Subject: Vacuum gauge transmitter for our load locks and fore-lines

Hello,

We build small vacuum systems and need 3,000 gauge transmitters a year. Each one clamps to a port, measures absolute pressure and reports it to our controller. We pump and vent with air, nitrogen and argon, and the reading must not depend on which. We need 2 to 1,500 hPa. A stuck vent valve can put 4 bar absolute on the port, and the gauge must survive that. Helium leakage must stay below 1e-7 mbar l/s.

The port is DN 16 ISO-KF to ISO 2861. Our clamps need 15 mm free behind the flange face. Ports sit close together, so the gauge with its cable plugged in must stay within 75 x 50 mm across the port's axis. Height is limited to 110 mm without the cable. Some gauges hang on thin bellows, so please stay under 250 g.

People use gauges as handles: allow 200 N sideways at the top. Cables get snagged: allow 100 N along or across the cable, acting at the end of our cable plug, which stands 45 mm out from whichever face it plugs into.

Our cables carry 24 V and RS-485 and end in a male M12 plug, A-coded, five poles, with the supply on contacts 2 and 3 and the bus on 1 and 4. A gauge may draw 2 W. Up to 12 share one bus, and a fitter must be able to set the address without opening the case. Pump drives run alongside, so electrical noise must be kept out.

The room is at 10 to 45 °C, with splashes (IP54). Systems are baked at 60 °C with the gauges switched off. Our workshop must be able to replace the vacuum seal and the sensor.

We aim to pay no more than 200 euros each.

Regards,
Purchasing and vacuum engineering

**Design reasoning**

**What the port and the fitter ask of it**

The worst loads are 3 bar above atmosphere in the port, 200 N sideways on the lid, and 100 N on the cable plug. The flange face is height zero. The lid's outer face ends up at 95 mm, so the hand load puts 200 N x (95 - 4.6) mm = 18 N·m on the root of the neck. The cable gives 100 N x (140 - 4.6) mm = 13.5 N·m there, so the hand governs the neck.

**Reading pressure whatever the gas**

1. *A piezoresistive ceramic cell.* A heat-loss gauge reads argon and nitrogen differently, so it loses. An oil-filled steel cell could spill oil into the chamber if its diaphragm burst. I buy an alumina cell, 18 x 6.35 mm, for 2 bar absolute, with a flush diaphragm. It covers 1,500 hPa, and as a catalogue part it serves the price.

2. *The cell is clamped, not bonded.* The workshop has to replace it. An FKM O-ring of 13 x 2 mm seals its face, a PEEK spacer bears on its back, and an M20 x 1 threaded ring closes the stack. FKM and PEEK both stand the 60 °C bake.

3. *The ring stops on metal.* Without a stop, a tenth of a turn would change the squeeze by 0.1 mm, or 5% of the cord. Here the ring's head meets the body when the gap under the cell is 1.5 mm, a squeeze of 25%. The stop also takes the tightening torque, so the cell carries only the O-ring's force, which I estimate at 130 N, and the gas load: 0.3 N/mm² x 177 mm² = 53 N.

4. *A pressed-in screen guards the diaphragm.* It is a 316L cup with seven 2 mm holes. Its lip is also the inner wall of the O-ring's groove; the body alone has none, and vacuum would draw the ring inward. The lip stops 0.35 mm short of the cell. A push from the port goes through the cup's brim into the body.

**Fitting a board beside the flange**

5. *The main board stands upright, beside the sensor stack.* Flange body and threaded ring reach up to 43.4 mm. A board of 62.2 mm placed above them would start 16 mm higher and bring the gauge from 99 to 115 mm, over the limit. Instead it starts at 27.5 mm, notched round the flange nut.

6. *The case is an oval.* A round case of 50 mm, the depth limit, with a 2 mm wall and the flange at its centre, would leave a board 13 mm off the axis only 2 x √(23² - 13²) = 38 mm of width. The oval takes a 53 mm board and measures 65.7 x 43.8 mm over the caps.

7. *Socket and address switch share the lid.* A socket on the side would put 45 mm of cable plug across the port's axis, past the 75 mm limit. The 16-position switch lies under a rubber plug, so a screwdriver reaches it with the case closed. Sixteen sunk ticks surround the hole, the longest marking zero.

**Leading a hand's pull into the flange**

8. *A 316L flange body, turned in one piece.* The neck is 18 mm outside and 15.5 mm inside, a section modulus of 258 mm³, so 18 N·m gives 70 MPa. That is under half of 316L's yield. The root has a 0.8 mm radius.

9. *Collar and nut grip the bottom cap.* A 31 mm collar lies below the plate and an M25 x 1.5 nut above; two flats stop the body turning. At 12 N·m the nut clamps with about 2,400 N. Tilting the joint about the nut's 14 mm edge takes 34 N·m, against 200 N x 73 mm = 14.6 N·m from the hand.

10. *Aluminium caps and sleeve.* The caps hold about 15 cm³ of metal. Zinc would add 15 x 4 = 60 g and bring 221 g to 281 g, over the limit. The bottom plate is 4 mm thick because it passes the hand's moment to the flange. The top cap is 2.8 mm between its thicker ends.

11. *Two M3 screws at each end.* At 0.5 N·m each pulls with about 830 N. The lower joint sees 200 N x 68 mm = 13.6 N·m; opening it about the flat back takes 2 x 830 N x 17.3 mm = 29 N·m.

**Keeping splashes and noise out**

12. *Foam squeezed to a metal stop.* A 1.5 mm gasket lies in a 1 mm rebate in each cap, a squeeze of 33%. The cap's rim and screw collars meet the sleeve and set it. O-rings seal the neck and the socket. The cap screws' heads are bedded in thread locker on full countersinks.

13. *The metal case is the screen.* Seats are masked from the powder coat, so caps, sleeve and flange touch bare metal and earth through the port.

14. *A step-down converter makes 5 V.* With a linear regulator, 2 W at 24 V is 83 mA, and only 0.42 W of it would reach the 5 V circuits. The main board also holds the bridge converter, the processor, a memory for temperature and pressure calibration, and the RS-485 driver. Eight wires link it to the top board: two supply, two bus, four address bits.

**Making 3,000 a year**

- Flange body, screen, spacer, threaded ring: turned. The cell's seat and the ring's stop are cut in one chucking. The six faces that set the squeeze are held to ±0.02 mm.
- Caps: die-cast in A380, with draft on walls and holes, then powder coated. The top cap's posts and plug hole are drilled.
- Sleeve: a 6063 extrusion, sawn, faced, drilled, tapped and coated. Castings and extrusion serve the price, since milling both caps and a hollow oval from solid would cost machine time on every gauge.
- Gaskets: die-cut foam, one shape for both ends.
- Plug: moulded EPDM.
- Boards: FR4, 1.6 mm, four layers for the main board.
- Bought: cell, socket with nut, switch, flange nut, screws, O-rings, bumper.

**Building it from the port upward**

1. Press the screen into the body from the port side. Lay the O-ring round its lip.
2. Solder the sensor lead to the loose cell. Fit cell, spacer and ring; the lead's plug passes through both.
3. Leak-test with helium, then fix the lead to the ring with silicone.
4. Add neck O-ring, bottom cap, flange nut, gasket and sleeve. Drive two screws from below.
5. Start the main board in the sleeve's slots, plug in the sensor lead, and slide the board down onto two rests.
6. Build the lid: socket, gasket, bumper, top board with switch. Solder the socket's tails.
7. Plug in the top lead and screw the lid down. The bumper presses the main board onto its rests.
8. Calibrate, set the address, push in the plug.

**Check against the brief**

| Target | Verdict |
|---|---|
| 2 to 1,500 hPa, any of the three gases | cell covers 2,000 hPa; accuracy near 2 hPa to be tested |
| 4 bar absolute | clamping parts lightly loaded; the cell's own strength to be tested |
| Leak below 1e-7 mbar l/s | to be tested on every gauge |
| DN 16 ISO-KF, 15 mm for the clamp | met, 20 mm to the collar |
| 75 x 50 mm, 110 mm high | met, 65.7 x 43.8 x 99.2 mm |
| Under 250 g | met, 221 g |
| 200 N on the lid | neck 70 MPa; bottom cap estimated at 95 MPa against a yield of 160, to be tested |
| 100 N on the cable plug | top cap estimated at 110 MPa, to be tested |
| 24 V, 2 W, M12, RS-485 | M12 met; supply on contacts 2 and 3 and bus on 1 and 4 to be checked on the top board's layout; RS-485 to be tested; designed for 1.5 W, to be measured |
| 12 addresses, case closed | met, 16 |
| Noise, IP54 | to be tested |
| 10 to 45 °C, bake at 60 °C | designed for 5 to 50 °C and 70 °C; to be tested |
| Seal and sensor replaceable | both come out once the case is open; the calibration that must follow needs a pressure reference |
| 200 euros | not costed; bought cell, castings, extrusion and shared gasket serve it |

Weak spots, the first still open, the others accepted:

- With every size at its limit (gap ±0.17 mm, with ±0.05 mm assumed for the cell's height; cord ±0.08 mm), the vacuum O-ring's squeeze runs from 13 to 36%. A static seal usually gets about 15 to 30%, so before release the spread must shrink, for instance with spacers graded in height to suit each measured cell, body and ring.
- The foam narrows to 1.3 mm beside the screws and the socket.
- The address ticks carry no numbers, so the fitter has to count from the longest.

design.py (build123d, millimetres) builds the pieces and their assembly, and ends with product, the parts list, where each made piece names the folder of its shop programs. Its other words: bodies: what moves as one, the first standing still; joins: how the copies of a body hold; joints: a tree, each at 0 in the pose drawn; after: joints that move first; holds_by: the pair that keeps a setting, or hand, or load; loose: taken away before the rest moves; order: each copy with the way it comes from, and how far; show: about six seconds of the product at work; stands: false if it is held, hung or bolted down; mounted: what a wall, door or bench holds; along: threaded on before the wire is fixed; yearly: how many are made in a year; spec: the ratings, loads, sizes and flows of such a product; harnesses: wires and cables with their ends, holds and runs, cut to length; tolerances: datums, sizes and fits that matter, by piece.

FILE: design.py
"""Piezoresistive vacuum gauge transmitter: 1 to 2000 hPa, DN 16 ISO-KF, 24 V, RS-485."""
from math import hypot, radians, sqrt, tan

from build123d import *


# Case: an oval of arcs with a flat, recessed back
END_X, END_R = 11.5, 21  # centre and radius of the end arcs
FRONT_Y = 14  # centre of the front arc
FRONT_R = END_R + hypot(END_X, FRONT_Y)
BACK_Y, CORNER_R = 18, 1.5
RECESS_W, RECESS, RECESS_RAMP = 36, 0.7, 1.5
CASE_Z, CAP_H, SLEEVE_L = 22, 5, 63
SLEEVE_Z = CASE_Z + CAP_H
TOP_Z = SLEEVE_Z + SLEEVE_L + CAP_H
SLEEVE_WALL, PROFILE_R = 2, 0.4
PORT_D, PORT_SLIT, PORT_CORE, PORT_TAP = 5.6, 1.3, 2.5, 9  # screw ports
SLOT_W, SLOT_X, SLOT_FLOOR_X, SLOT_RIB = 2.1, 25.2, 26.9, 1.4  # board slots

# Caps, gaskets and screws
CAP_PROUD, CAP_EDGE_R, DRAFT = 0.35, 0.8, 2.5
HOLE_DRAFT, STEP_DRAFT, ROOT_R = 6, 10, 0.8
REBATE, REBATE_IN, STOP_D = 1, 0.6, 5.6  # rim and screw collars meet the sleeve with the foam squeezed 33%
FLOOR = CAP_H - REBATE  # the bottom cap leads a hand's 200 N on the case into the flange
TOP_WALL, HOLLOW_W = 2.8, 42  # the top cap bears a sideways tug of 100 N on the cable's plug
PEG_D, PEG_H, PEG_ANGLE, PEG_PLAY = 2.6, 2, 60, 0.15  # two pegs straddle each screw port
PEG = Vector((PORT_D + PEG_D) / 2 + PEG_PLAY, 0).rotate(Axis.Z, 180 - PEG_ANGLE)
GASKET_T, GASKET_W, GASKET_IN, GASKET_PLAY = 1.5, 3, 0.8, 0.1
SCREW_X = 27.5
SCREWS = [(-SCREW_X, 0), (SCREW_X, 0)]
SCREW_D, SCREW_HEAD, SCREW_SUNK, SINK_D = 3, 5.5, 0.3, 5.7  # ISO 7046 M3
SCREW_L, SCREW_LAND, SCREW_CLEAR = 12, 0.4, 3.4
SINK_Z = SCREW_SUNK + SCREW_LAND + (SCREW_HEAD - SCREW_CLEAR) / 2

# Flange body: the vacuum flange below the case, the sensor's seat within it
KF_D, KF_RIM, KF_ANGLE = 30, 3, 15  # ISO 2861 DN 16
KF_RECESS_D, KF_RECESS = 17.2, 2.5  # for the ISO 2861 centring ring
FLANGE_Y, NECK_D, EDGE = -2.5, 18, 0.3
NECK_R = 0.8  # the neck's root is rounded for the finishing tool
NECK_Z = KF_RIM + (KF_D - NECK_D) / 2 * tan(radians(KF_ANGLE))
BORE_D, BORE_Z, THROAT_D = 15.5, 19, 13  # gas passage
COLLAR_D, COLLAR_Z = 31, 20
HEAD_D, HEAD_PITCH, HEAD_THREAD_Z, HEAD_Z = 25, 1.5, 24.5, 31.5  # M25 x 1.5 through the cap
HEAD_FLATS, FLATS_Z = 23, 22.5
NUT_AF, NUT_CORNERS, NUT_H = 28, 31, 4
NECK_CORD, NECK_GLAND, NECK_GLAND_D = 1.5, 1.15, 29  # O-ring squeezed 23% to a metal stop
HOLE_PLAY = 0.15  # a side, where the caps' holes are tightest round the flange body and the socket

# Sensor: a ceramic cell between an O-ring and a spacer. The threaded ring's head stops on the body, so the cell bears only the O-ring's force
CELL_Z, SEAT_D, SEAT_LEAD = 25, 18.2, 0.4
CELL_D, CELL_H, CELL_PIN, CELL_PITCH = 18, 6.35, 3, 2.54
CELL_CORD, CELL_GLAND = 2, 1.5  # O-ring squeezed 25%
GLAND_TOL, LIP_TOL = 0.02, 0.03  # plus or minus, on each face that sets the squeeze and the gap over the screen's lip
SPACER_D, SPACER_BORE, SPACER_H = 18.6, 14, 3
RING_D, RING_PITCH, RING_BORE, RING_L = 20, 1, 14, 6.5  # M20 x 1
RING_HEAD_D, RING_H, RING_NECK_D = 22.5, 9, 18.6
RING_CHAMFER, KEY_W, KEY_DEPTH = 0.6, 3, 1.5
RELIEF_D, RELIEF_Z, RELIEF_W = 20.2, 31, 2
SEAT_Z = CELL_Z - CELL_GLAND
SPACER_Z = CELL_Z + CELL_H
RING_Z = SPACER_Z + SPACER_H
BODY_H = RING_Z + RING_L

# Inlet screen: a cup pressed into the throat from the port, up to its brim. Its lip is the inner wall of the O-ring's groove
SCREEN_D, SCREEN_BORE, BRIM_D = THROAT_D + 0.05, 11, 15
SCREEN_T, SCREEN_HOLE, SCREEN_PITCH = 1, 2, 3.2
SCREEN_GAP, SCREEN_LEAD = 0.35, 0.2  # the lip stays clear of the diaphragm
SCREEN_L = CELL_Z - SCREEN_GAP - BORE_Z
SCREEN_HOLES = [Vector()] + [p.position for p in PolarLocations(SCREEN_PITCH, 6)]

# Socket: IEC 61076-2-101, M12 x 1 female, A-coded, in a shell of M14 x 1
SOCKET = Vector(15.5, -9.5)
SHELL_D, SHELL_UP = 14, 4.2
M12_D, INSERT_D, CONTACT_CIRCLE, CONTACT_D = 12, 8, 5, 1.4
CONTACTS = [p.position for p in PolarLocations(CONTACT_CIRCLE / 2, 4, 135, -360)] + [Vector()]
SOCKET_AF, SOCKET_CORNERS, SOCKET_NUT_H, SOCKET_NUT_TURN = 17, 19, 3, 12
SHELL_FLAT, SHELL_FLANGE_D = 6.5, 17.6
SOCKET_DEPTH, INSERT_FOOT_D, TAIL_D, TAIL_HOLE = 9, 11, 1, 1.3
SOCKET_CORD, SOCKET_GLAND, SOCKET_GLAND_D = 1, 0.75, 16.6

# Address switch and its plug
DIAL = Vector(SOCKET.X, -SOCKET.Y)
PLUG_D, PLUG_H = 7, 1.5
ADDRESSES, TICK_R, TICK_W, TICK_DEPTH = 16, 4.1, 0.5, 0.25
TICK_L, QUARTER_L, ZERO_L = 1, 1.6, 3
DIAL_HOLE, DIAL_MOUTH, DIAL_WALL, DIAL_RECESS_D = 4.5, 5.3, 1.5, 6.2
STEM_D, BEAD_D, TIP_D, STEM_L, STEM_BORE = 4.8, 5.1, 4.2, 3.2, 3
SWITCH_W, SWITCH_H, ROTOR_D, ROTOR_H = 7.2, 3, 3.4, 3.2

# Boards
BOARD_T, BOARD_Y, BOARD_W = 1.6, 10.8, 53
REST_X, REST_D = 19, 4  # the main board stands on two rests
BUMPER, BUMPER_D, BUMPER_H, BUMPER_SQUEEZE = Vector(-8, 8.7), 8, 3, 0.5  # and a rubber bumper in the lid presses it down
BOARD_Z = CASE_Z + FLOOR + GASKET_T
BOARD_H = TOP_Z - TOP_WALL - BUMPER_H + BUMPER_SQUEEZE - BOARD_Z
NOTCH_W, NOTCH_H, STEP_X, STEP_H = 26, 4, -3, 53
TOP_BOARD = Vector(11.5, 0)
TOP_BOARD_W, TOP_BOARD_L, TOP_BOARD_R = 25, 29, 5
POSTS, POST_H, POST_D = [(5, 10), (19.5, 2.5)], 10, 5
POST_SCREW, POST_CORE, POST_TAP, POST_DRILL = 2, 1.6, 5.5, 7
TOP_BOARD_Z = TOP_Z - POST_H - BOARD_T

ON = (Align.CENTER, Align.CENTER, Align.MIN)
UNDER = (Align.CENTER, Align.CENTER, Align.MAX)


def outline(grow):
    """The case's plan, grown or shrunk. Inside the wall the back runs straight along the recess."""
    blend = Vector(0, FRONT_Y) + Vector(END_X, -FRONT_Y).normalized() * (FRONT_R + grow)
    floor = BACK_Y - RECESS + grow
    back = floor + RECESS if grow >= 0 else floor
    corner = (END_X + sqrt((END_R + grow) ** 2 - back**2), back)
    ramp = [(RECESS_W / 2 + RECESS_RAMP, back), (RECESS_W / 2, floor)] if grow >= 0 else []
    with BuildSketch() as plan:
        with BuildLine():
            RadiusArc(corner, blend, END_R + grow)
            mirror(about=Plane.YZ)
            RadiusArc(blend, (-blend.X, blend.Y), FRONT_R + grow)
            Polyline(corner, *ramp, *[(-x, y) for x, y in reversed([corner, *ramp])])
        make_face()
        fillet(plan.vertices().filter_by_position(Axis.Y, floor - 1, back + 1), CORNER_R)
    return plan.sketch


def sleeve_section():
    with BuildSketch() as room:
        add(outline(-SLEEVE_WALL))
        with PolarLocations(SCREW_X, 2):  # screw ports
            Circle(PORT_D / 2, mode=Mode.SUBTRACT)
            Rectangle(PORT_D, PORT_D, align=(Align.MIN, Align.CENTER), mode=Mode.SUBTRACT)
            Circle(PORT_CORE / 2)
            Rectangle(PORT_D, PORT_SLIT, align=(Align.MAX, Align.CENTER))
        with Locations((0, BOARD_Y - SLOT_W / 2 - SLOT_RIB)), GridLocations(2 * SLOT_X + END_X, 0, 2, 1):  # board slots
            Rectangle(END_X, BACK_Y, align=(Align.CENTER, Align.MIN), mode=Mode.SUBTRACT)
        with Locations((0, BOARD_Y)):
            Rectangle(2 * SLOT_FLOOR_X, SLOT_W)
        fillet(room.vertices().filter_by(lambda v: abs(v.X) > SLOT_X - 0.1 and abs(abs(v.X) - SCREW_X) > 0.1), PROFILE_R)
    with BuildSketch() as section:
        add(outline(0))
        add(room.sketch, mode=Mode.SUBTRACT)
    return section.sketch


def make_sleeve():
    with BuildPart() as sleeve:
        extrude(sleeve_section(), SLEEVE_L)
        for end in (Plane.XY.offset(SLEEVE_L), -Plane.XY):
            with Locations(end), Locations(*SCREWS):
                Cylinder(SCREW_D / 2, PORT_TAP, align=UNDER, mode=Mode.SUBTRACT)
    return sleeve.part


def cap_plate():
    """What both caps share: the outer face on z = 0, the rim upward."""
    with BuildPart() as cap:
        with BuildSketch(Plane.XY.offset(FLOOR)) as plan:
            add(outline(CAP_PROUD))
        extrude(amount=-FLOOR, taper=DRAFT)
        fillet(cap.edges().group_by(Axis.Z)[0], CAP_EDGE_R)
        extrude(plan.sketch, REBATE)
        with BuildSketch(Plane.XY.offset(CAP_H)):  # the gasket's rebate
            add(outline(-REBATE_IN))
        extrude(amount=-REBATE, taper=HOLE_DRAFT, mode=Mode.SUBTRACT)
        with BuildSketch(Plane.XY.offset(FLOOR)) as collars:  # the screws clamp through these collars
            with PolarLocations(SCREW_X, 2):
                Circle(STOP_D / 2)
                with Locations((PEG.X, 0)):
                    SlotCenterToCenter(2 * PEG.Y, PEG_D + 0.8, rotation=90)
            fillet(collars.vertices().filter_by_position(Axis.Y, 1 - PEG.Y, PEG.Y - 1).filter_by(lambda v: abs(v.X) < SCREW_X), ROOT_R)
        extrude(amount=REBATE, taper=HOLE_DRAFT)
        with BuildSketch(Plane.XY.offset(CAP_H)), PolarLocations(SCREW_X, 2), Locations(PEG, (PEG.X, -PEG.Y)):  # pegs locate the sleeve
            Circle(PEG_D / 2)
        extrude(amount=PEG_H, taper=STEP_DRAFT)
        cone = (SINK_D - SCREW_CLEAR) / 2
        with Locations(*SCREWS):  # the whole cone of each head bears and seals
            Cone(SINK_D / 2 + 0.1, SINK_D / 2, SINK_Z - cone, align=ON, mode=Mode.SUBTRACT)
            with Locations((0, 0, SINK_Z)):
                Cone(SINK_D / 2, SCREW_CLEAR / 2, cone, align=UNDER, mode=Mode.SUBTRACT)
                Cone(SCREW_CLEAR / 2, SCREW_CLEAR / 2 + 0.2, CAP_H - SINK_Z, align=ON, mode=Mode.SUBTRACT)
    return cap.part


def make_bottom_cap():
    with BuildPart() as cap:
        add(cap_plate())
        with BuildSketch(), Locations((0, FLANGE_Y)):  # gland of the neck O-ring
            Circle(NECK_GLAND_D / 2)
        extrude(amount=NECK_GLAND, taper=STEP_DRAFT, mode=Mode.SUBTRACT)
        mouth = HOLE_PLAY + (FLOOR - NECK_GLAND) * tan(radians(HOLE_DRAFT))
        with BuildSketch(Plane.XY.offset(FLOOR)), Locations((0, FLANGE_Y)):  # keys the flange body
            Circle(HEAD_D / 2 + mouth)
            Rectangle(HEAD_FLATS + 2 * mouth, COLLAR_D, mode=Mode.INTERSECT)
        extrude(amount=-FLOOR, taper=HOLE_DRAFT, mode=Mode.SUBTRACT)
        with BuildSketch(Plane.XY.offset(FLOOR)), Locations((-REST_X, BOARD_Y), (REST_X, BOARD_Y)):  # rests of the main board
            Circle(REST_D / 2)
        extrude(amount=GASKET_T, taper=STEP_DRAFT)
    return cap.part


def make_top_cap():
    ceiling = Plane.XY.offset(-TOP_WALL)
    with BuildPart() as cap:
        add(cap_plate(), rotation=(0, 180, 0))
        with BuildSketch(Plane.XY.rotated((0, 180, 0)).offset(FLOOR)) as hollow:  # it leaves a land as wide as the gasket
            add(outline(-GASKET_IN - GASKET_W))
            with PolarLocations(HOLLOW_W / 2, 2):
                Rectangle(END_R, FRONT_R, align=(Align.MIN, Align.CENTER), mode=Mode.SUBTRACT)
            fillet(hollow.vertices().filter_by(lambda v: abs(v.X) > HOLLOW_W / 2 - 0.1), CORNER_R)
        extrude(amount=TOP_WALL - FLOOR, taper=STEP_DRAFT, mode=Mode.SUBTRACT)
        fillet(cap.edges(Select.LAST).group_by(Axis.Z)[-1], ROOT_R)
        with BuildSketch(Plane.XY.offset(-FLOOR)), Locations(SOCKET):  # seat of the socket's flange and O-ring
            Circle(SHELL_FLANGE_D / 2 + 0.4)
        extrude(amount=FLOOR - TOP_WALL, taper=STEP_DRAFT, mode=Mode.SUBTRACT)
        with BuildSketch(ceiling), Locations(*POSTS):  # posts of the top board
            Circle(POST_D / 2)
        extrude(amount=TOP_WALL - POST_H, taper=2)
        with Locations((0, 0, -POST_H)), Locations(*POSTS):
            Cylinder(POST_SCREW / 2, POST_TAP, align=ON, mode=Mode.SUBTRACT)
            Cylinder(POST_CORE / 2, POST_DRILL, align=ON, mode=Mode.SUBTRACT)
        mouth = HOLE_PLAY + TOP_WALL * tan(radians(HOLE_DRAFT))
        with BuildSketch(), Locations(SOCKET):  # its flat keys the socket
            Circle(SHELL_D / 2 + mouth)
            with Locations((0, SHELL_FLAT + mouth)):
                Rectangle(SHELL_D, SHELL_D, align=(Align.CENTER, Align.MIN), mode=Mode.SUBTRACT)
        extrude(amount=-TOP_WALL, taper=HOLE_DRAFT, mode=Mode.SUBTRACT)
        with BuildSketch(ceiling), Locations(DIAL):  # room for the plug's bead
            Circle(DIAL_RECESS_D / 2)
        extrude(amount=TOP_WALL - DIAL_WALL, taper=STEP_DRAFT, mode=Mode.SUBTRACT)
        with Locations(DIAL):  # the countersink leads the plug in
            CounterSinkHole(DIAL_HOLE / 2, DIAL_MOUTH / 2, counter_sink_angle=90)
        with BuildSketch(), Locations(DIAL):  # a tick for each address, counted clockwise from the longest; every fourth is longer
            for count, length in ((ADDRESSES, TICK_L), (4, QUARTER_L), (1, ZERO_L)):
                with PolarLocations(TICK_R, count, -90):
                    Rectangle(length, TICK_W, align=(Align.MIN, Align.CENTER))
        extrude(amount=-TICK_DEPTH, taper=15, mode=Mode.SUBTRACT)
    return cap.part


def make_gasket():  # at its free thickness, the adhesive on top
    with BuildPart() as gasket:
        with BuildSketch() as flat:
            add(outline(-GASKET_IN))
            add(outline(-GASKET_IN - GASKET_W), mode=Mode.SUBTRACT)
            for centre, across in [*((Vector(at), STOP_D) for at in SCREWS), (SOCKET, SHELL_FLANGE_D)]:  # it passes outside the collars and the socket
                radius = across / 2 + GASKET_PLAY
                with Locations(centre):
                    Circle(radius, mode=Mode.SUBTRACT)
                fillet(flat.vertices().filter_by(lambda v: abs((Vector(v) - centre).length - radius) < 0.01 and abs(v.Y - centre.Y) > 0.1), 1)
        extrude(amount=GASKET_T)
    return gasket.part


def make_flange_body():
    rim, neck, head, spigot, ring, seat = KF_D / 2, NECK_D / 2, HEAD_D / 2, HEAD_FLATS / 2, RING_D / 2, SEAT_D / 2
    with BuildPart() as body:
        with BuildSketch(Plane.XZ) as half:
            Polygon((KF_RECESS_D / 2, 0), (rim, 0), (rim, KF_RIM), (neck, NECK_Z), (neck, COLLAR_Z),
                    (COLLAR_D / 2, COLLAR_Z), (COLLAR_D / 2, CASE_Z), (head, CASE_Z),  # from the collar on
                    (head, HEAD_Z - 1), (spigot, HEAD_Z), (spigot, BODY_H), (ring, BODY_H),
                    (ring, RELIEF_Z + RELIEF_W), (RELIEF_D / 2, RELIEF_Z + RELIEF_W), (RELIEF_D / 2, RELIEF_Z),
                    (seat + SEAT_LEAD, RELIEF_Z), (seat, RELIEF_Z - 2 * SEAT_LEAD), (seat, SEAT_Z),
                    (THROAT_D / 2, SEAT_Z), (THROAT_D / 2, BORE_Z + EDGE), (THROAT_D / 2 + EDGE, BORE_Z),
                    (BORE_D / 2, BORE_Z), (BORE_D / 2, KF_RECESS), (KF_RECESS_D / 2, KF_RECESS), align=None)
            chamfer(half.vertices().group_by(Axis.Y)[0], EDGE)
            chamfer(half.vertices().group_by(Axis.X)[-1].sort_by(Axis.Y)[0], EDGE)  # the collar's open edge
            fillet(half.vertices().filter_by_position(Axis.Y, KF_RIM - 0.05, KF_RIM + 0.05), EDGE)
            fillet(half.vertices().filter_by_position(Axis.X, neck - 0.05, neck + 0.05), NECK_R)
        revolve()
        with Locations((0, 0, FLATS_Z)), PolarLocations(spigot, 2):  # flats against turning
            Box(head, HEAD_D, HEAD_Z - FLATS_Z, align=(Align.MIN, Align.CENTER, Align.MIN), mode=Mode.SUBTRACT)
    return body.part


def make_inlet_screen():  # guards the diaphragm and backs the O-ring against the vacuum
    with BuildPart() as screen:
        Cylinder(SCREEN_D / 2, SCREEN_L, align=ON)
        lip = screen.faces().sort_by(Axis.Z)[-1]
        chamfer(lip.edges(), SCREEN_LEAD, 2 * SCREEN_LEAD, reference=lip)
        Hole(SCREEN_BORE / 2)
        Cylinder(BRIM_D / 2, SCREEN_T, align=UNDER)
        with Locations(*SCREEN_HOLES):
            Hole(SCREEN_HOLE / 2)
    return screen.part


def make_pressure_sensor():  # flush alumina diaphragm below, four bridge pins above
    with BuildPart() as cell:
        Cylinder(CELL_D / 2, CELL_H, align=ON)
        with Locations((0, 0, CELL_H)), GridLocations(CELL_PITCH, 0, 4, 1):
            Cylinder(0.3, CELL_PIN, align=ON)
    return cell.part


def make_spacer():
    with BuildPart() as spacer:
        Cylinder(SPACER_D / 2, SPACER_H, align=ON)
        Hole(SPACER_BORE / 2)
    return spacer.part


def make_threaded_ring():
    with BuildPart() as ring:
        Cylinder(RING_D / 2, RING_L - RELIEF_W, align=ON)
        chamfer(ring.edges().filter_by(GeomType.CIRCLE), RING_CHAMFER)
        Cylinder(RING_NECK_D / 2, RING_L, align=ON)
        with Locations((0, 0, RING_H)):
            Cylinder(RING_HEAD_D / 2, RING_H - RING_L, align=UNDER)
            chamfer(ring.edges().group_by(Axis.Z)[-1], EDGE)
            CounterSinkHole(RING_BORE / 2, RING_BORE / 2 + EDGE, counter_sink_angle=90)
            Box(RING_HEAD_D + 1, KEY_W, KEY_DEPTH, align=UNDER, mode=Mode.SUBTRACT)
    return ring.part


def make_rubber_plug():
    stem, bead = STEM_D / 2, BEAD_D / 2
    with BuildPart() as plug:
        with BuildSketch(Plane.XZ) as half:
            Polygon((0, 0), (STEM_BORE / 2 - 0.1, 0), (STEM_BORE / 2, -STEM_L), (TIP_D / 2, -STEM_L),  # hollow stem with a bead
                    (bead, -DIAL_WALL - 0.4), (bead, -DIAL_WALL - 0.15), (stem, -DIAL_WALL), (stem, 0),
                    (PLUG_D / 2, 0), (PLUG_D / 2, PLUG_H), (0, PLUG_H), align=None)
            fillet(half.vertices().group_by(Axis.X)[-1].sort_by(Axis.Y)[-1], EDGE)
        revolve()
    return plug.part


def make_main_board():  # notched for the flange nut, stepped for the top board
    side, notch = BOARD_W / 2, NOTCH_W / 2
    with BuildPart() as board:
        with BuildSketch() as flat:
            Polygon((-side, 0), (-notch, 0), (-notch, NOTCH_H), (notch, NOTCH_H), (notch, 0), (side, 0),
                    (side, STEP_H), (STEP_X, STEP_H), (STEP_X, BOARD_H), (-side, BOARD_H), align=None)
            fillet(flat.vertices(), 1)
        extrude(amount=BOARD_T)
    return board.part


def make_top_board():
    with BuildPart() as board:
        with BuildSketch(), Locations(TOP_BOARD):
            RectangleRounded(TOP_BOARD_W, TOP_BOARD_L, TOP_BOARD_R)
        extrude(amount=BOARD_T)
        with Locations(*POSTS):
            Hole(POST_SCREW / 2 + 0.1)
        with Locations(SOCKET), Locations(*CONTACTS):
            Hole(TAIL_HOLE / 2)
    return board.part


def make_socket_shell():
    with BuildPart() as shell:
        with Locations((0, 0, SHELL_UP)):
            Cylinder(SHELL_D / 2, SHELL_UP + TOP_WALL, align=UNDER)
        chamfer(shell.edges().group_by(Axis.Z)[-1], EDGE)
        with Locations((0, SHELL_FLAT)):
            Box(SHELL_D, SHELL_D, SHELL_D, align=(Align.CENTER, Align.MIN, Align.CENTER), mode=Mode.SUBTRACT)
        with Locations((0, 0, -TOP_WALL)):  # flange with the O-ring's groove
            Cylinder(SHELL_FLANGE_D / 2, 2, align=UNDER)
            Cylinder(SOCKET_GLAND_D / 2, SOCKET_GLAND, align=UNDER, mode=Mode.SUBTRACT)
            Cylinder(SHELL_D / 2, POST_H - TOP_WALL - 2, align=UNDER)
        with Locations((0, 0, SHELL_UP)):
            Cylinder(M12_D / 2, SOCKET_DEPTH, align=UNDER, mode=Mode.SUBTRACT)
        Hole(INSERT_FOOT_D / 2)
    return shell.part


def make_socket_insert():
    with BuildPart() as insert:
        with Locations((0, 0, SHELL_UP - SOCKET_DEPTH)):
            Cylinder(INSERT_D / 2, SOCKET_DEPTH - EDGE, align=ON)
            chamfer(insert.edges().group_by(Axis.Z)[-1], EDGE)
            with Locations((0, INSERT_D / 2 - EDGE)):  # the A-coding's keyway
                Cylinder(0.75, SOCKET_DEPTH, align=ON, mode=Mode.SUBTRACT)
            Cylinder(INSERT_FOOT_D / 2, POST_H + SHELL_UP - SOCKET_DEPTH, align=UNDER)
        with Locations((0, 0, SHELL_UP - EDGE)), Locations(*CONTACTS):
            CounterSinkHole(CONTACT_D / 2, CONTACT_D / 2 + 0.2)
    return insert.part


def make_socket_contact():
    length = POST_H + SHELL_UP - 1.5
    with BuildPart() as contact:
        Cylinder(CONTACT_D / 2, length, align=ON)
        Cylinder(TAIL_D / 2, BOARD_T + 1, align=UNDER)
        with Locations((0, 0, length)):
            Hole(TAIL_D / 2, 6)
    return contact.part


def make_address_switch():
    with BuildPart() as switch:
        Box(SWITCH_W, SWITCH_W, SWITCH_H, align=ON)
        with Locations((0, 0, SWITCH_H)):
            Hole(ROTOR_D / 2 + 0.03, SWITCH_H - 1)
    return switch.part


def make_switch_rotor():  # its screwdriver slot is open toward the tick that is set
    with BuildPart() as rotor:
        Cylinder(ROTOR_D / 2, ROTOR_H, align=ON)
        Cylinder(ROTOR_D / 2, SWITCH_H - 1, align=UNDER)
        with Locations((0, -0.5, ROTOR_H)):
            Box(0.7, ROTOR_D, 1, align=UNDER, mode=Mode.SUBTRACT)
    return rotor.part


def make_nut(thread, flats, corners, height):
    with BuildPart() as nut:
        with BuildSketch():
            RegularPolygon(flats / 2, 6, major_radius=False)
            Circle(corners / 2, mode=Mode.INTERSECT)
            Circle(thread / 2, mode=Mode.SUBTRACT)
        extrude(amount=height)
    return nut.part


def make_o_ring(bore, cord):  # at its free size
    with BuildPart() as ring:
        Torus((bore + cord) / 2, cord / 2)
    return ring.part


def make_bumper():  # at its free size
    with BuildPart() as bumper:
        Cone(0.42 * BUMPER_D, BUMPER_D / 2, BUMPER_H, align=UNDER)
    return bumper.part


def make_cap_screw():
    with BuildPart() as screw:
        Cylinder(SCREW_D / 2, SCREW_L, align=UNDER)
        Cylinder(SCREW_HEAD / 2, SCREW_LAND, align=UNDER)
        with Locations((0, 0, -SCREW_LAND)):
            Cone(SCREW_D / 2, SCREW_HEAD / 2, (SCREW_HEAD - SCREW_D) / 2, align=UNDER)
        for plane in (Plane.XZ, Plane.YZ):  # cross recess
            with BuildSketch(plane):
                Polygon((-0.5, -1.8), (0.5, -1.8), (1.6, 0), (-1.6, 0), align=None)
            extrude(amount=0.35, both=True, mode=Mode.SUBTRACT)
    return screw.part


def make_board_screw():
    with BuildPart() as screw:
        Cylinder(2, 1.6, align=ON)
        fillet(screw.edges().group_by(Axis.Z)[-1], 0.8)
        Cylinder(POST_SCREW / 2, 6, align=UNDER)
        with Locations((0, 0, 1.6)), PolarLocations(0, 2, angular_range=180):
            Box(2.2, 0.5, 1, align=UNDER, mode=Mode.SUBTRACT)
    return screw.part


if __name__ == "__main__":
    gasket, cap_screw, board_screw, contact = make_gasket(), make_cap_screw(), make_board_screw(), make_socket_contact()
    axis, socket, dial, over = Location((0, FLANGE_Y, 0)), Location(SOCKET + (0, 0, TOP_Z)), Location(DIAL + (0, 0, TOP_Z)), (180, 0, 0)
    assembly = Compound(children=[
        axis * make_flange_body(),  # Flange body-1
        axis * Pos(Z=BORE_Z) * make_inlet_screen(),  # Inlet screen-1
        axis * Pos(Z=SEAT_Z + CELL_GLAND / 2) * make_o_ring(THROAT_D, CELL_CORD),  # Cell O-ring-1
        axis * Pos(Z=CELL_Z) * make_pressure_sensor(),  # Pressure sensor-1
        axis * Pos(Z=SPACER_Z) * make_spacer(),  # Spacer-1
        axis * Pos(Z=RING_Z) * make_threaded_ring(),  # Threaded ring-1
        axis * Pos(Z=CASE_Z + NECK_GLAND / 2) * make_o_ring(HEAD_D, NECK_CORD),  # Neck O-ring-1
        axis * Pos(Z=CASE_Z + FLOOR) * make_nut(HEAD_D, NUT_AF, NUT_CORNERS, NUT_H),  # Flange nut-1
        Location((0, 0, CASE_Z)) * make_bottom_cap(),  # Bottom cap-1
        Location((0, 0, CASE_Z + FLOOR + GASKET_T), (0, 180, 0)) * gasket,  # Gasket-1
        Location((0, BOARD_Y + BOARD_T / 2, BOARD_Z), (90, 0, 0)) * make_main_board(),  # Main board-1
        Location((0, 0, SLEEVE_Z)) * make_sleeve(),  # Sleeve-1
        Location((0, 0, TOP_Z - FLOOR - GASKET_T)) * gasket,  # Gasket-2
        Location((0, 0, TOP_Z)) * make_top_cap(),  # Top cap-1
        *[Location((x, y, CASE_Z + SCREW_SUNK), over) * cap_screw for x, y in SCREWS],  # Cap screw
        *[Location((x, y, TOP_Z - SCREW_SUNK)) * cap_screw for x, y in SCREWS],  # Cap screw
        Location(BUMPER + (0, 0, TOP_Z - TOP_WALL)) * make_bumper(),  # Board bumper-1
        socket * make_socket_shell(),  # Socket shell-1
        socket * make_socket_insert(),  # Socket insert-1
        *[socket * Location(at - (0, 0, POST_H)) * contact for at in CONTACTS],  # Socket contact
        socket * Pos(Z=-TOP_WALL - SOCKET_GLAND / 2) * make_o_ring(SHELL_D, SOCKET_CORD),  # Socket O-ring-1
        socket * Rot(Z=SOCKET_NUT_TURN) * make_nut(SHELL_D, SOCKET_AF, SOCKET_CORNERS, SOCKET_NUT_H),  # Socket nut-1
        Location((0, 0, TOP_BOARD_Z)) * make_top_board(),  # Top board-1
        *[Location((x, y, TOP_BOARD_Z), over) * board_screw for x, y in POSTS],  # Board screw
        dial * Pos(Z=-POST_H) * make_address_switch(),  # Address switch-1
        dial * Pos(Z=SWITCH_H - POST_H) * make_switch_rotor(),  # Switch rotor-1
        dial * make_rubber_plug(),  # Rubber plug-1
    ])


def thread(male, d, pitch, z0, z1):
    return {"male": male, "d": d, "pitch": pitch, "from": [0, 0, z0], "to": [0, 0, z1]}


def face(d, z, band, **finish):
    """The tolerance of a turned face whose outside diameter is d."""
    return {"at": [d / 2 - 0.5, 0, z], "place": band, **finish}


def put(way, travel, *copies):
    return {"put": list(copies), "from": [0, 0, way], "travel": travel}


M12_SOCKET = "M12 panel socket, female, A-coded, 5 poles, 60 V 4 A, rear mounting M14 x 1, solder tails"
CODE_SWITCH = "rotary code switch, 16 positions with detent, 7 x 7 SMD, 5 V 0.1 A"
CONTACT_COPIES = [f"Socket contact-{n + 1}" for n in range(len(CONTACTS))]
LOCKED = [("Threaded ring-1", "Flange body-1"), ("Flange nut-1", "Flange body-1"), ("Socket nut-1", "Socket shell-1"),
          *[(f"Cap screw-{n}", "Sleeve-1") for n in (1, 2, 3, 4)], *[(f"Board screw-{n}", "Top cap-1") for n in (1, 2)]]
SENSOR_WIRES = {"AVDD": "red", "SIG_P": "green", "SIG_N": "white", "GND": "black"}
TOP_WIRES = {"+24V": "red", "GND": "black", "RS485_A": "white", "RS485_B": "blue", "ADR1": "brown", "ADR2": "orange", "ADR4": "yellow", "ADR8": "grey"}

product = {
    "name": "Piezoresistive vacuum gauge transmitter",
    "yearly": 3000,
    "pieces": {
        "Flange body": {"folder": "flange_body", "material": "stainless steel 316L", "finish": "stainless steel",
                        "threads": [thread(True, HEAD_D, HEAD_PITCH, HEAD_Z, HEAD_THREAD_Z), thread(False, RING_D, RING_PITCH, BODY_H, RELIEF_Z + RELIEF_W)]},
        "Inlet screen": {"folder": "screen", "material": "stainless steel 316L", "finish": "stainless steel"},
        "Spacer": {"folder": "spacer", "material": "PEEK", "finish": "#c8b89a plastic"},  # the ring slips on it, while the dry O-ring keeps the cell from turning
        "Threaded ring": {"folder": "threaded_ring", "material": "stainless steel 303", "finish": "stainless steel", "threads": [thread(True, RING_D, RING_PITCH, 0, RING_L - RELIEF_W)]},
        "Bottom cap": {"folder": "bottom_cap", "material": "aluminium A380", "finish": "black paint"},
        "Top cap": {"folder": "top_cap", "material": "aluminium A380", "finish": "black paint"},
        "Sleeve": {"folder": "sleeve", "material": "aluminium 6063-T6", "finish": "#a01c20 paint"},
        "Gasket": {"folder": "gasket", "material": "foam", "finish": "black rubber"},  # closed-cell EPDM foam, self-adhesive on one side
        "Rubber plug": {"folder": "plug", "material": "rubber EPDM", "finish": "black rubber"},
        "Main board": {"folder": "main_board", "material": "FR4", "finish": "green plastic"},
        "Top board": {"folder": "top_board", "material": "FR4", "finish": "green plastic"},
        "Pressure sensor": {"bought": "piezoresistive ceramic pressure sensor 18 x 6.35, flush diaphragm, 2 bar absolute, 10 kohm bridge, 5 V",
                            "material": "ceramic Al2O3", "finish": "white ceramic", "grams": 6},
        "Cell O-ring": {"bought": f"ORING {THROAT_D}x{CELL_CORD}", "material": "rubber FKM"},
        "Neck O-ring": {"bought": f"ORING {HEAD_D}x{NECK_CORD}", "material": "rubber NBR"},
        "Socket O-ring": {"bought": f"ORING {SHELL_D}x{SOCKET_CORD}", "material": "rubber NBR"},
        "Board bumper": {"bought": f"FOOT {BUMPER_D}x{BUMPER_H}"},
        "Flange nut": {"bought": "thin lock nut M25 x 1.5", "material": "stainless steel 303", "finish": "stainless steel", "grams": 6,
                       "threads": [thread(False, HEAD_D, HEAD_PITCH, 0, NUT_H)]},
        "Cap screw": {"bought": "countersunk screw ISO 7046 M3 x 12, cross recess, black zinc", "material": "steel", "finish": "blackened steel", "grams": 0.7,
                      "threads": [thread(True, SCREW_D, 0.5, -2, -SCREW_L)]},
        "Board screw": {"bought": "ISO7045 M2x6"},
        "Socket shell": {"bought": M12_SOCKET, "material": "brass", "finish": "nickel", "grams": 6,
                         "threads": [thread(True, SHELL_D, 1, SHELL_UP, -TOP_WALL), thread(False, M12_D, 1, SHELL_UP, SHELL_UP - 7)]},
        "Socket insert": {"bought": M12_SOCKET, "material": "PA6", "finish": "black plastic", "grams": 1},
        "Socket contact": {"bought": M12_SOCKET, "material": "brass", "finish": "gold", "grams": 0.15},
        "Socket nut": {"bought": "panel nut M14 x 1, nickel-plated", "material": "brass", "finish": "nickel", "grams": 2.4,
                       "threads": [thread(False, SHELL_D, 1, 0, SOCKET_NUT_H)]},
        "Address switch": {"bought": CODE_SWITCH, "material": "PA6", "finish": "grey plastic", "grams": 0.3},
        "Switch rotor": {"bought": CODE_SWITCH, "material": "PA6", "finish": "white plastic", "grams": 0.1},
    },
    "bodies": {"gauge": ["Flange body-1"], "plug": ["Rubber plug-1"], "rotor": ["Switch rotor-1"]},
    "joins": [["Inlet screen-1", "Flange body-1", "press"],
              *[[*pair, "glue"] for pair in LOCKED],  # removable thread locker, which also beds the cap screws' heads; cap screws 0.5 Nm, flange nut 12 Nm
              ["Gasket-1", "Bottom cap-1", "glue"], ["Gasket-2", "Top cap-1", "glue"], ["Board bumper-1", "Top cap-1", "glue"],  # their adhesive backs
              ["Address switch-1", "Top board-1", "solder"], *[[copy, "Top board-1", "solder"] for copy in CONTACT_COPIES]],
    "joints": [
        {"name": "unplug", "type": "slide", "on": "gauge", "moves": "plug", "at": DIAL + (0, 0, TOP_Z), "axis": [0, 0, 1], "range": [0, 15],
         "loose": True, "holds_by": ["Rubber plug-1", "Top cap-1"]},  # it sticks by its stem and bead, and is pulled right off
        {"name": "address", "type": "hinge", "on": "gauge", "moves": "rotor", "at": DIAL + (0, 0, TOP_Z - POST_H + SWITCH_H), "axis": [0, 0, 1],
         "after": {"unplug": 15}, "holds_by": ["Switch rotor-1", "Address switch-1"]},  # the switch's own detent
    ],
    "harnesses": [
        {"name": "Sensor lead", "after": "Pressure sensor-1",  # soldered to the loose cell; its plug passes through the spacer and the ring
         "ends": {"cell": {"on": "Pressure sensor-1", "by": "solder", "at": [0, FLANGE_Y, SPACER_Z + CELL_PIN], "out": [0, 0, 1], "row": [1, 0, 0], "pitch": CELL_PITCH},
                  "main": {"board": "Main board-1", "ref": "J2"}},
         "holds": {"relief": {"by": "glue", "on": "Threaded ring-1", "after": "Threaded ring-1",  # a dab of silicone keeps the pull off the cell's pins
                              "at": [0, FLANGE_Y - RING_BORE / 2 + 1.3, BODY_H + 2], "along": [0, 0, 1]}},
         "runs": [["cell", 11, "relief", 72, [6, -9, 56], [16, -10, 66], [10, -18, 62], [1, -12, 53], "main"]],  # long enough to be plugged before the board slides down
         "wires": [[net, f"cell.{n}", f"main.{n}", f"AWG28 silicone {colour}", 0.001] for n, (net, colour) in enumerate(SENSOR_WIRES.items(), 1)]},
        {"name": "Top lead", "after": "Main board-1",
         "ends": {"main": {"board": "Main board-1", "ref": "J1"}, "top": {"board": "Top board-1", "ref": "J2"}},
         "runs": [["main", 70, [-16, -10, 66], [-8, -4, 58], "top"]],
         "wires": [[net, f"main.{n}", f"top.{n}", f"AWG28 PTFE {colour}", 0.06] for n, (net, colour) in enumerate(TOP_WIRES.items(), 1)]},
    ],
    "order": [
        {"put": ["Flange body-1"]},
        put(-1, 30, "Inlet screen-1"),
        {"group": "wired cell", "steps": [{"put": ["Pressure sensor-1"]}]},
        *[put(1, 25, copy) for copy in ("Cell O-ring-1", "@wired cell", "Spacer-1", "Threaded ring-1",
                                        "Neck O-ring-1", "Bottom cap-1", "Flange nut-1", "Gasket-1")],
        put(1, 25, "Sleeve-1"),
        put(-1, 15, "Cap screw-1", "Cap screw-2"),
        put(1, 70, "Main board-1"),
        {"group": "lid", "steps": [
            {"put": ["Top cap-1"]},
            put(-1, 15, "Socket O-ring-1"),
            put(-1, 20, "Socket shell-1", "Socket insert-1", *CONTACT_COPIES),
            put(1, 10, "Socket nut-1"),
            put(-1, 15, "Gasket-2", "Board bumper-1"),
            {"group": "switch board", "steps": [{"put": ["Top board-1"]}, put(1, 10, "Address switch-1", "Switch rotor-1")]},
            put(-1, 15, "@switch board"),
            put(-1, 10, "Board screw-1", "Board screw-2")]},
        put(1, 45, "@lid"),
        put(1, 15, "Cap screw-3", "Cap screw-4"),
        put(1, 10, "Rubber plug-1"),
    ],
    "tolerances": {  # the vacuum seal's stack, and the screen's press fit
        "Flange body": {"datums": [[BORE_D / 2, 0, SEAT_Z], [THROAT_D / 2, 0, CASE_Z]],
                        "features": [face(SEAT_D, SEAT_Z, GLAND_TOL, ra=0.8), face(HEAD_FLATS, BODY_H, GLAND_TOL), face(BORE_D, BORE_Z, LIP_TOL),
                                     {"at": [THROAT_D / 2, 0, CASE_Z], "size": "H7", "ra": 0.8}]},
        "Threaded ring": {"features": [face(RING_NECK_D, 0, GLAND_TOL), face(RING_HEAD_D, RING_L, GLAND_TOL)]},
        "Spacer": {"features": [face(SPACER_D, 0, GLAND_TOL), face(SPACER_D, SPACER_H, GLAND_TOL)]},
        "Inlet screen": {"features": [face(BRIM_D, 0, LIP_TOL), face(SCREEN_D, SCREEN_L, LIP_TOL),
                                      {"at": [SCREEN_D / 2, 0, SCREEN_L / 2], "size": "h7", "ra": 0.8}]},
    },
    "show": [{"move": {"unplug": 15}, "seconds": 1.5}, {"move": {"address": 202.5}, "seconds": 3}, {"move": {"unplug": 0}, "seconds": 1.5}],
    "stands": False,  # in use a KF clamp holds it
    "mounted": ["Flange body-1"],
    "spec": {"mates": [["Flange body-1", "KF16 flange", [0, FLANGE_Y, 0], [0, 0, -1]], ["Socket shell-1", "M12x1"]],
             "vacuum": ["Flange body-1", "Inlet screen-1", "Cell O-ring-1", "Pressure sensor-1"],
             "wetted": ["Flange body-1", "Inlet screen-1", "Cell O-ring-1", "Pressure sensor-1"],
             "meets": ["air", "N2", "Ar"], "mbar": 1, "bar": 3, "bake_c": 70, "range_c": [5, 50],  # one port and no outlet: nothing flows through
             "volts": 24, "watts": 1.5, "ip": 54, "size": [65.7, 43.8, 99], "grams": 221,
             "loads": [{"in": "Flange body-1", "bar": 3}, *[{"on": "Top cap-1", "newtons": 200, "way": way} for way in ([1, 0, 0], [0, 1, 0])],
                       {"on": "Socket shell-1", "newtons": 100, "way": [0, 0, 1]},
                       {"on": "Socket shell-1", "newtons": 100, "way": [0, 1, 0], "at": SOCKET + (0, 0, TOP_Z + 45)}]},  # a tug at the end of the cable's plug
}
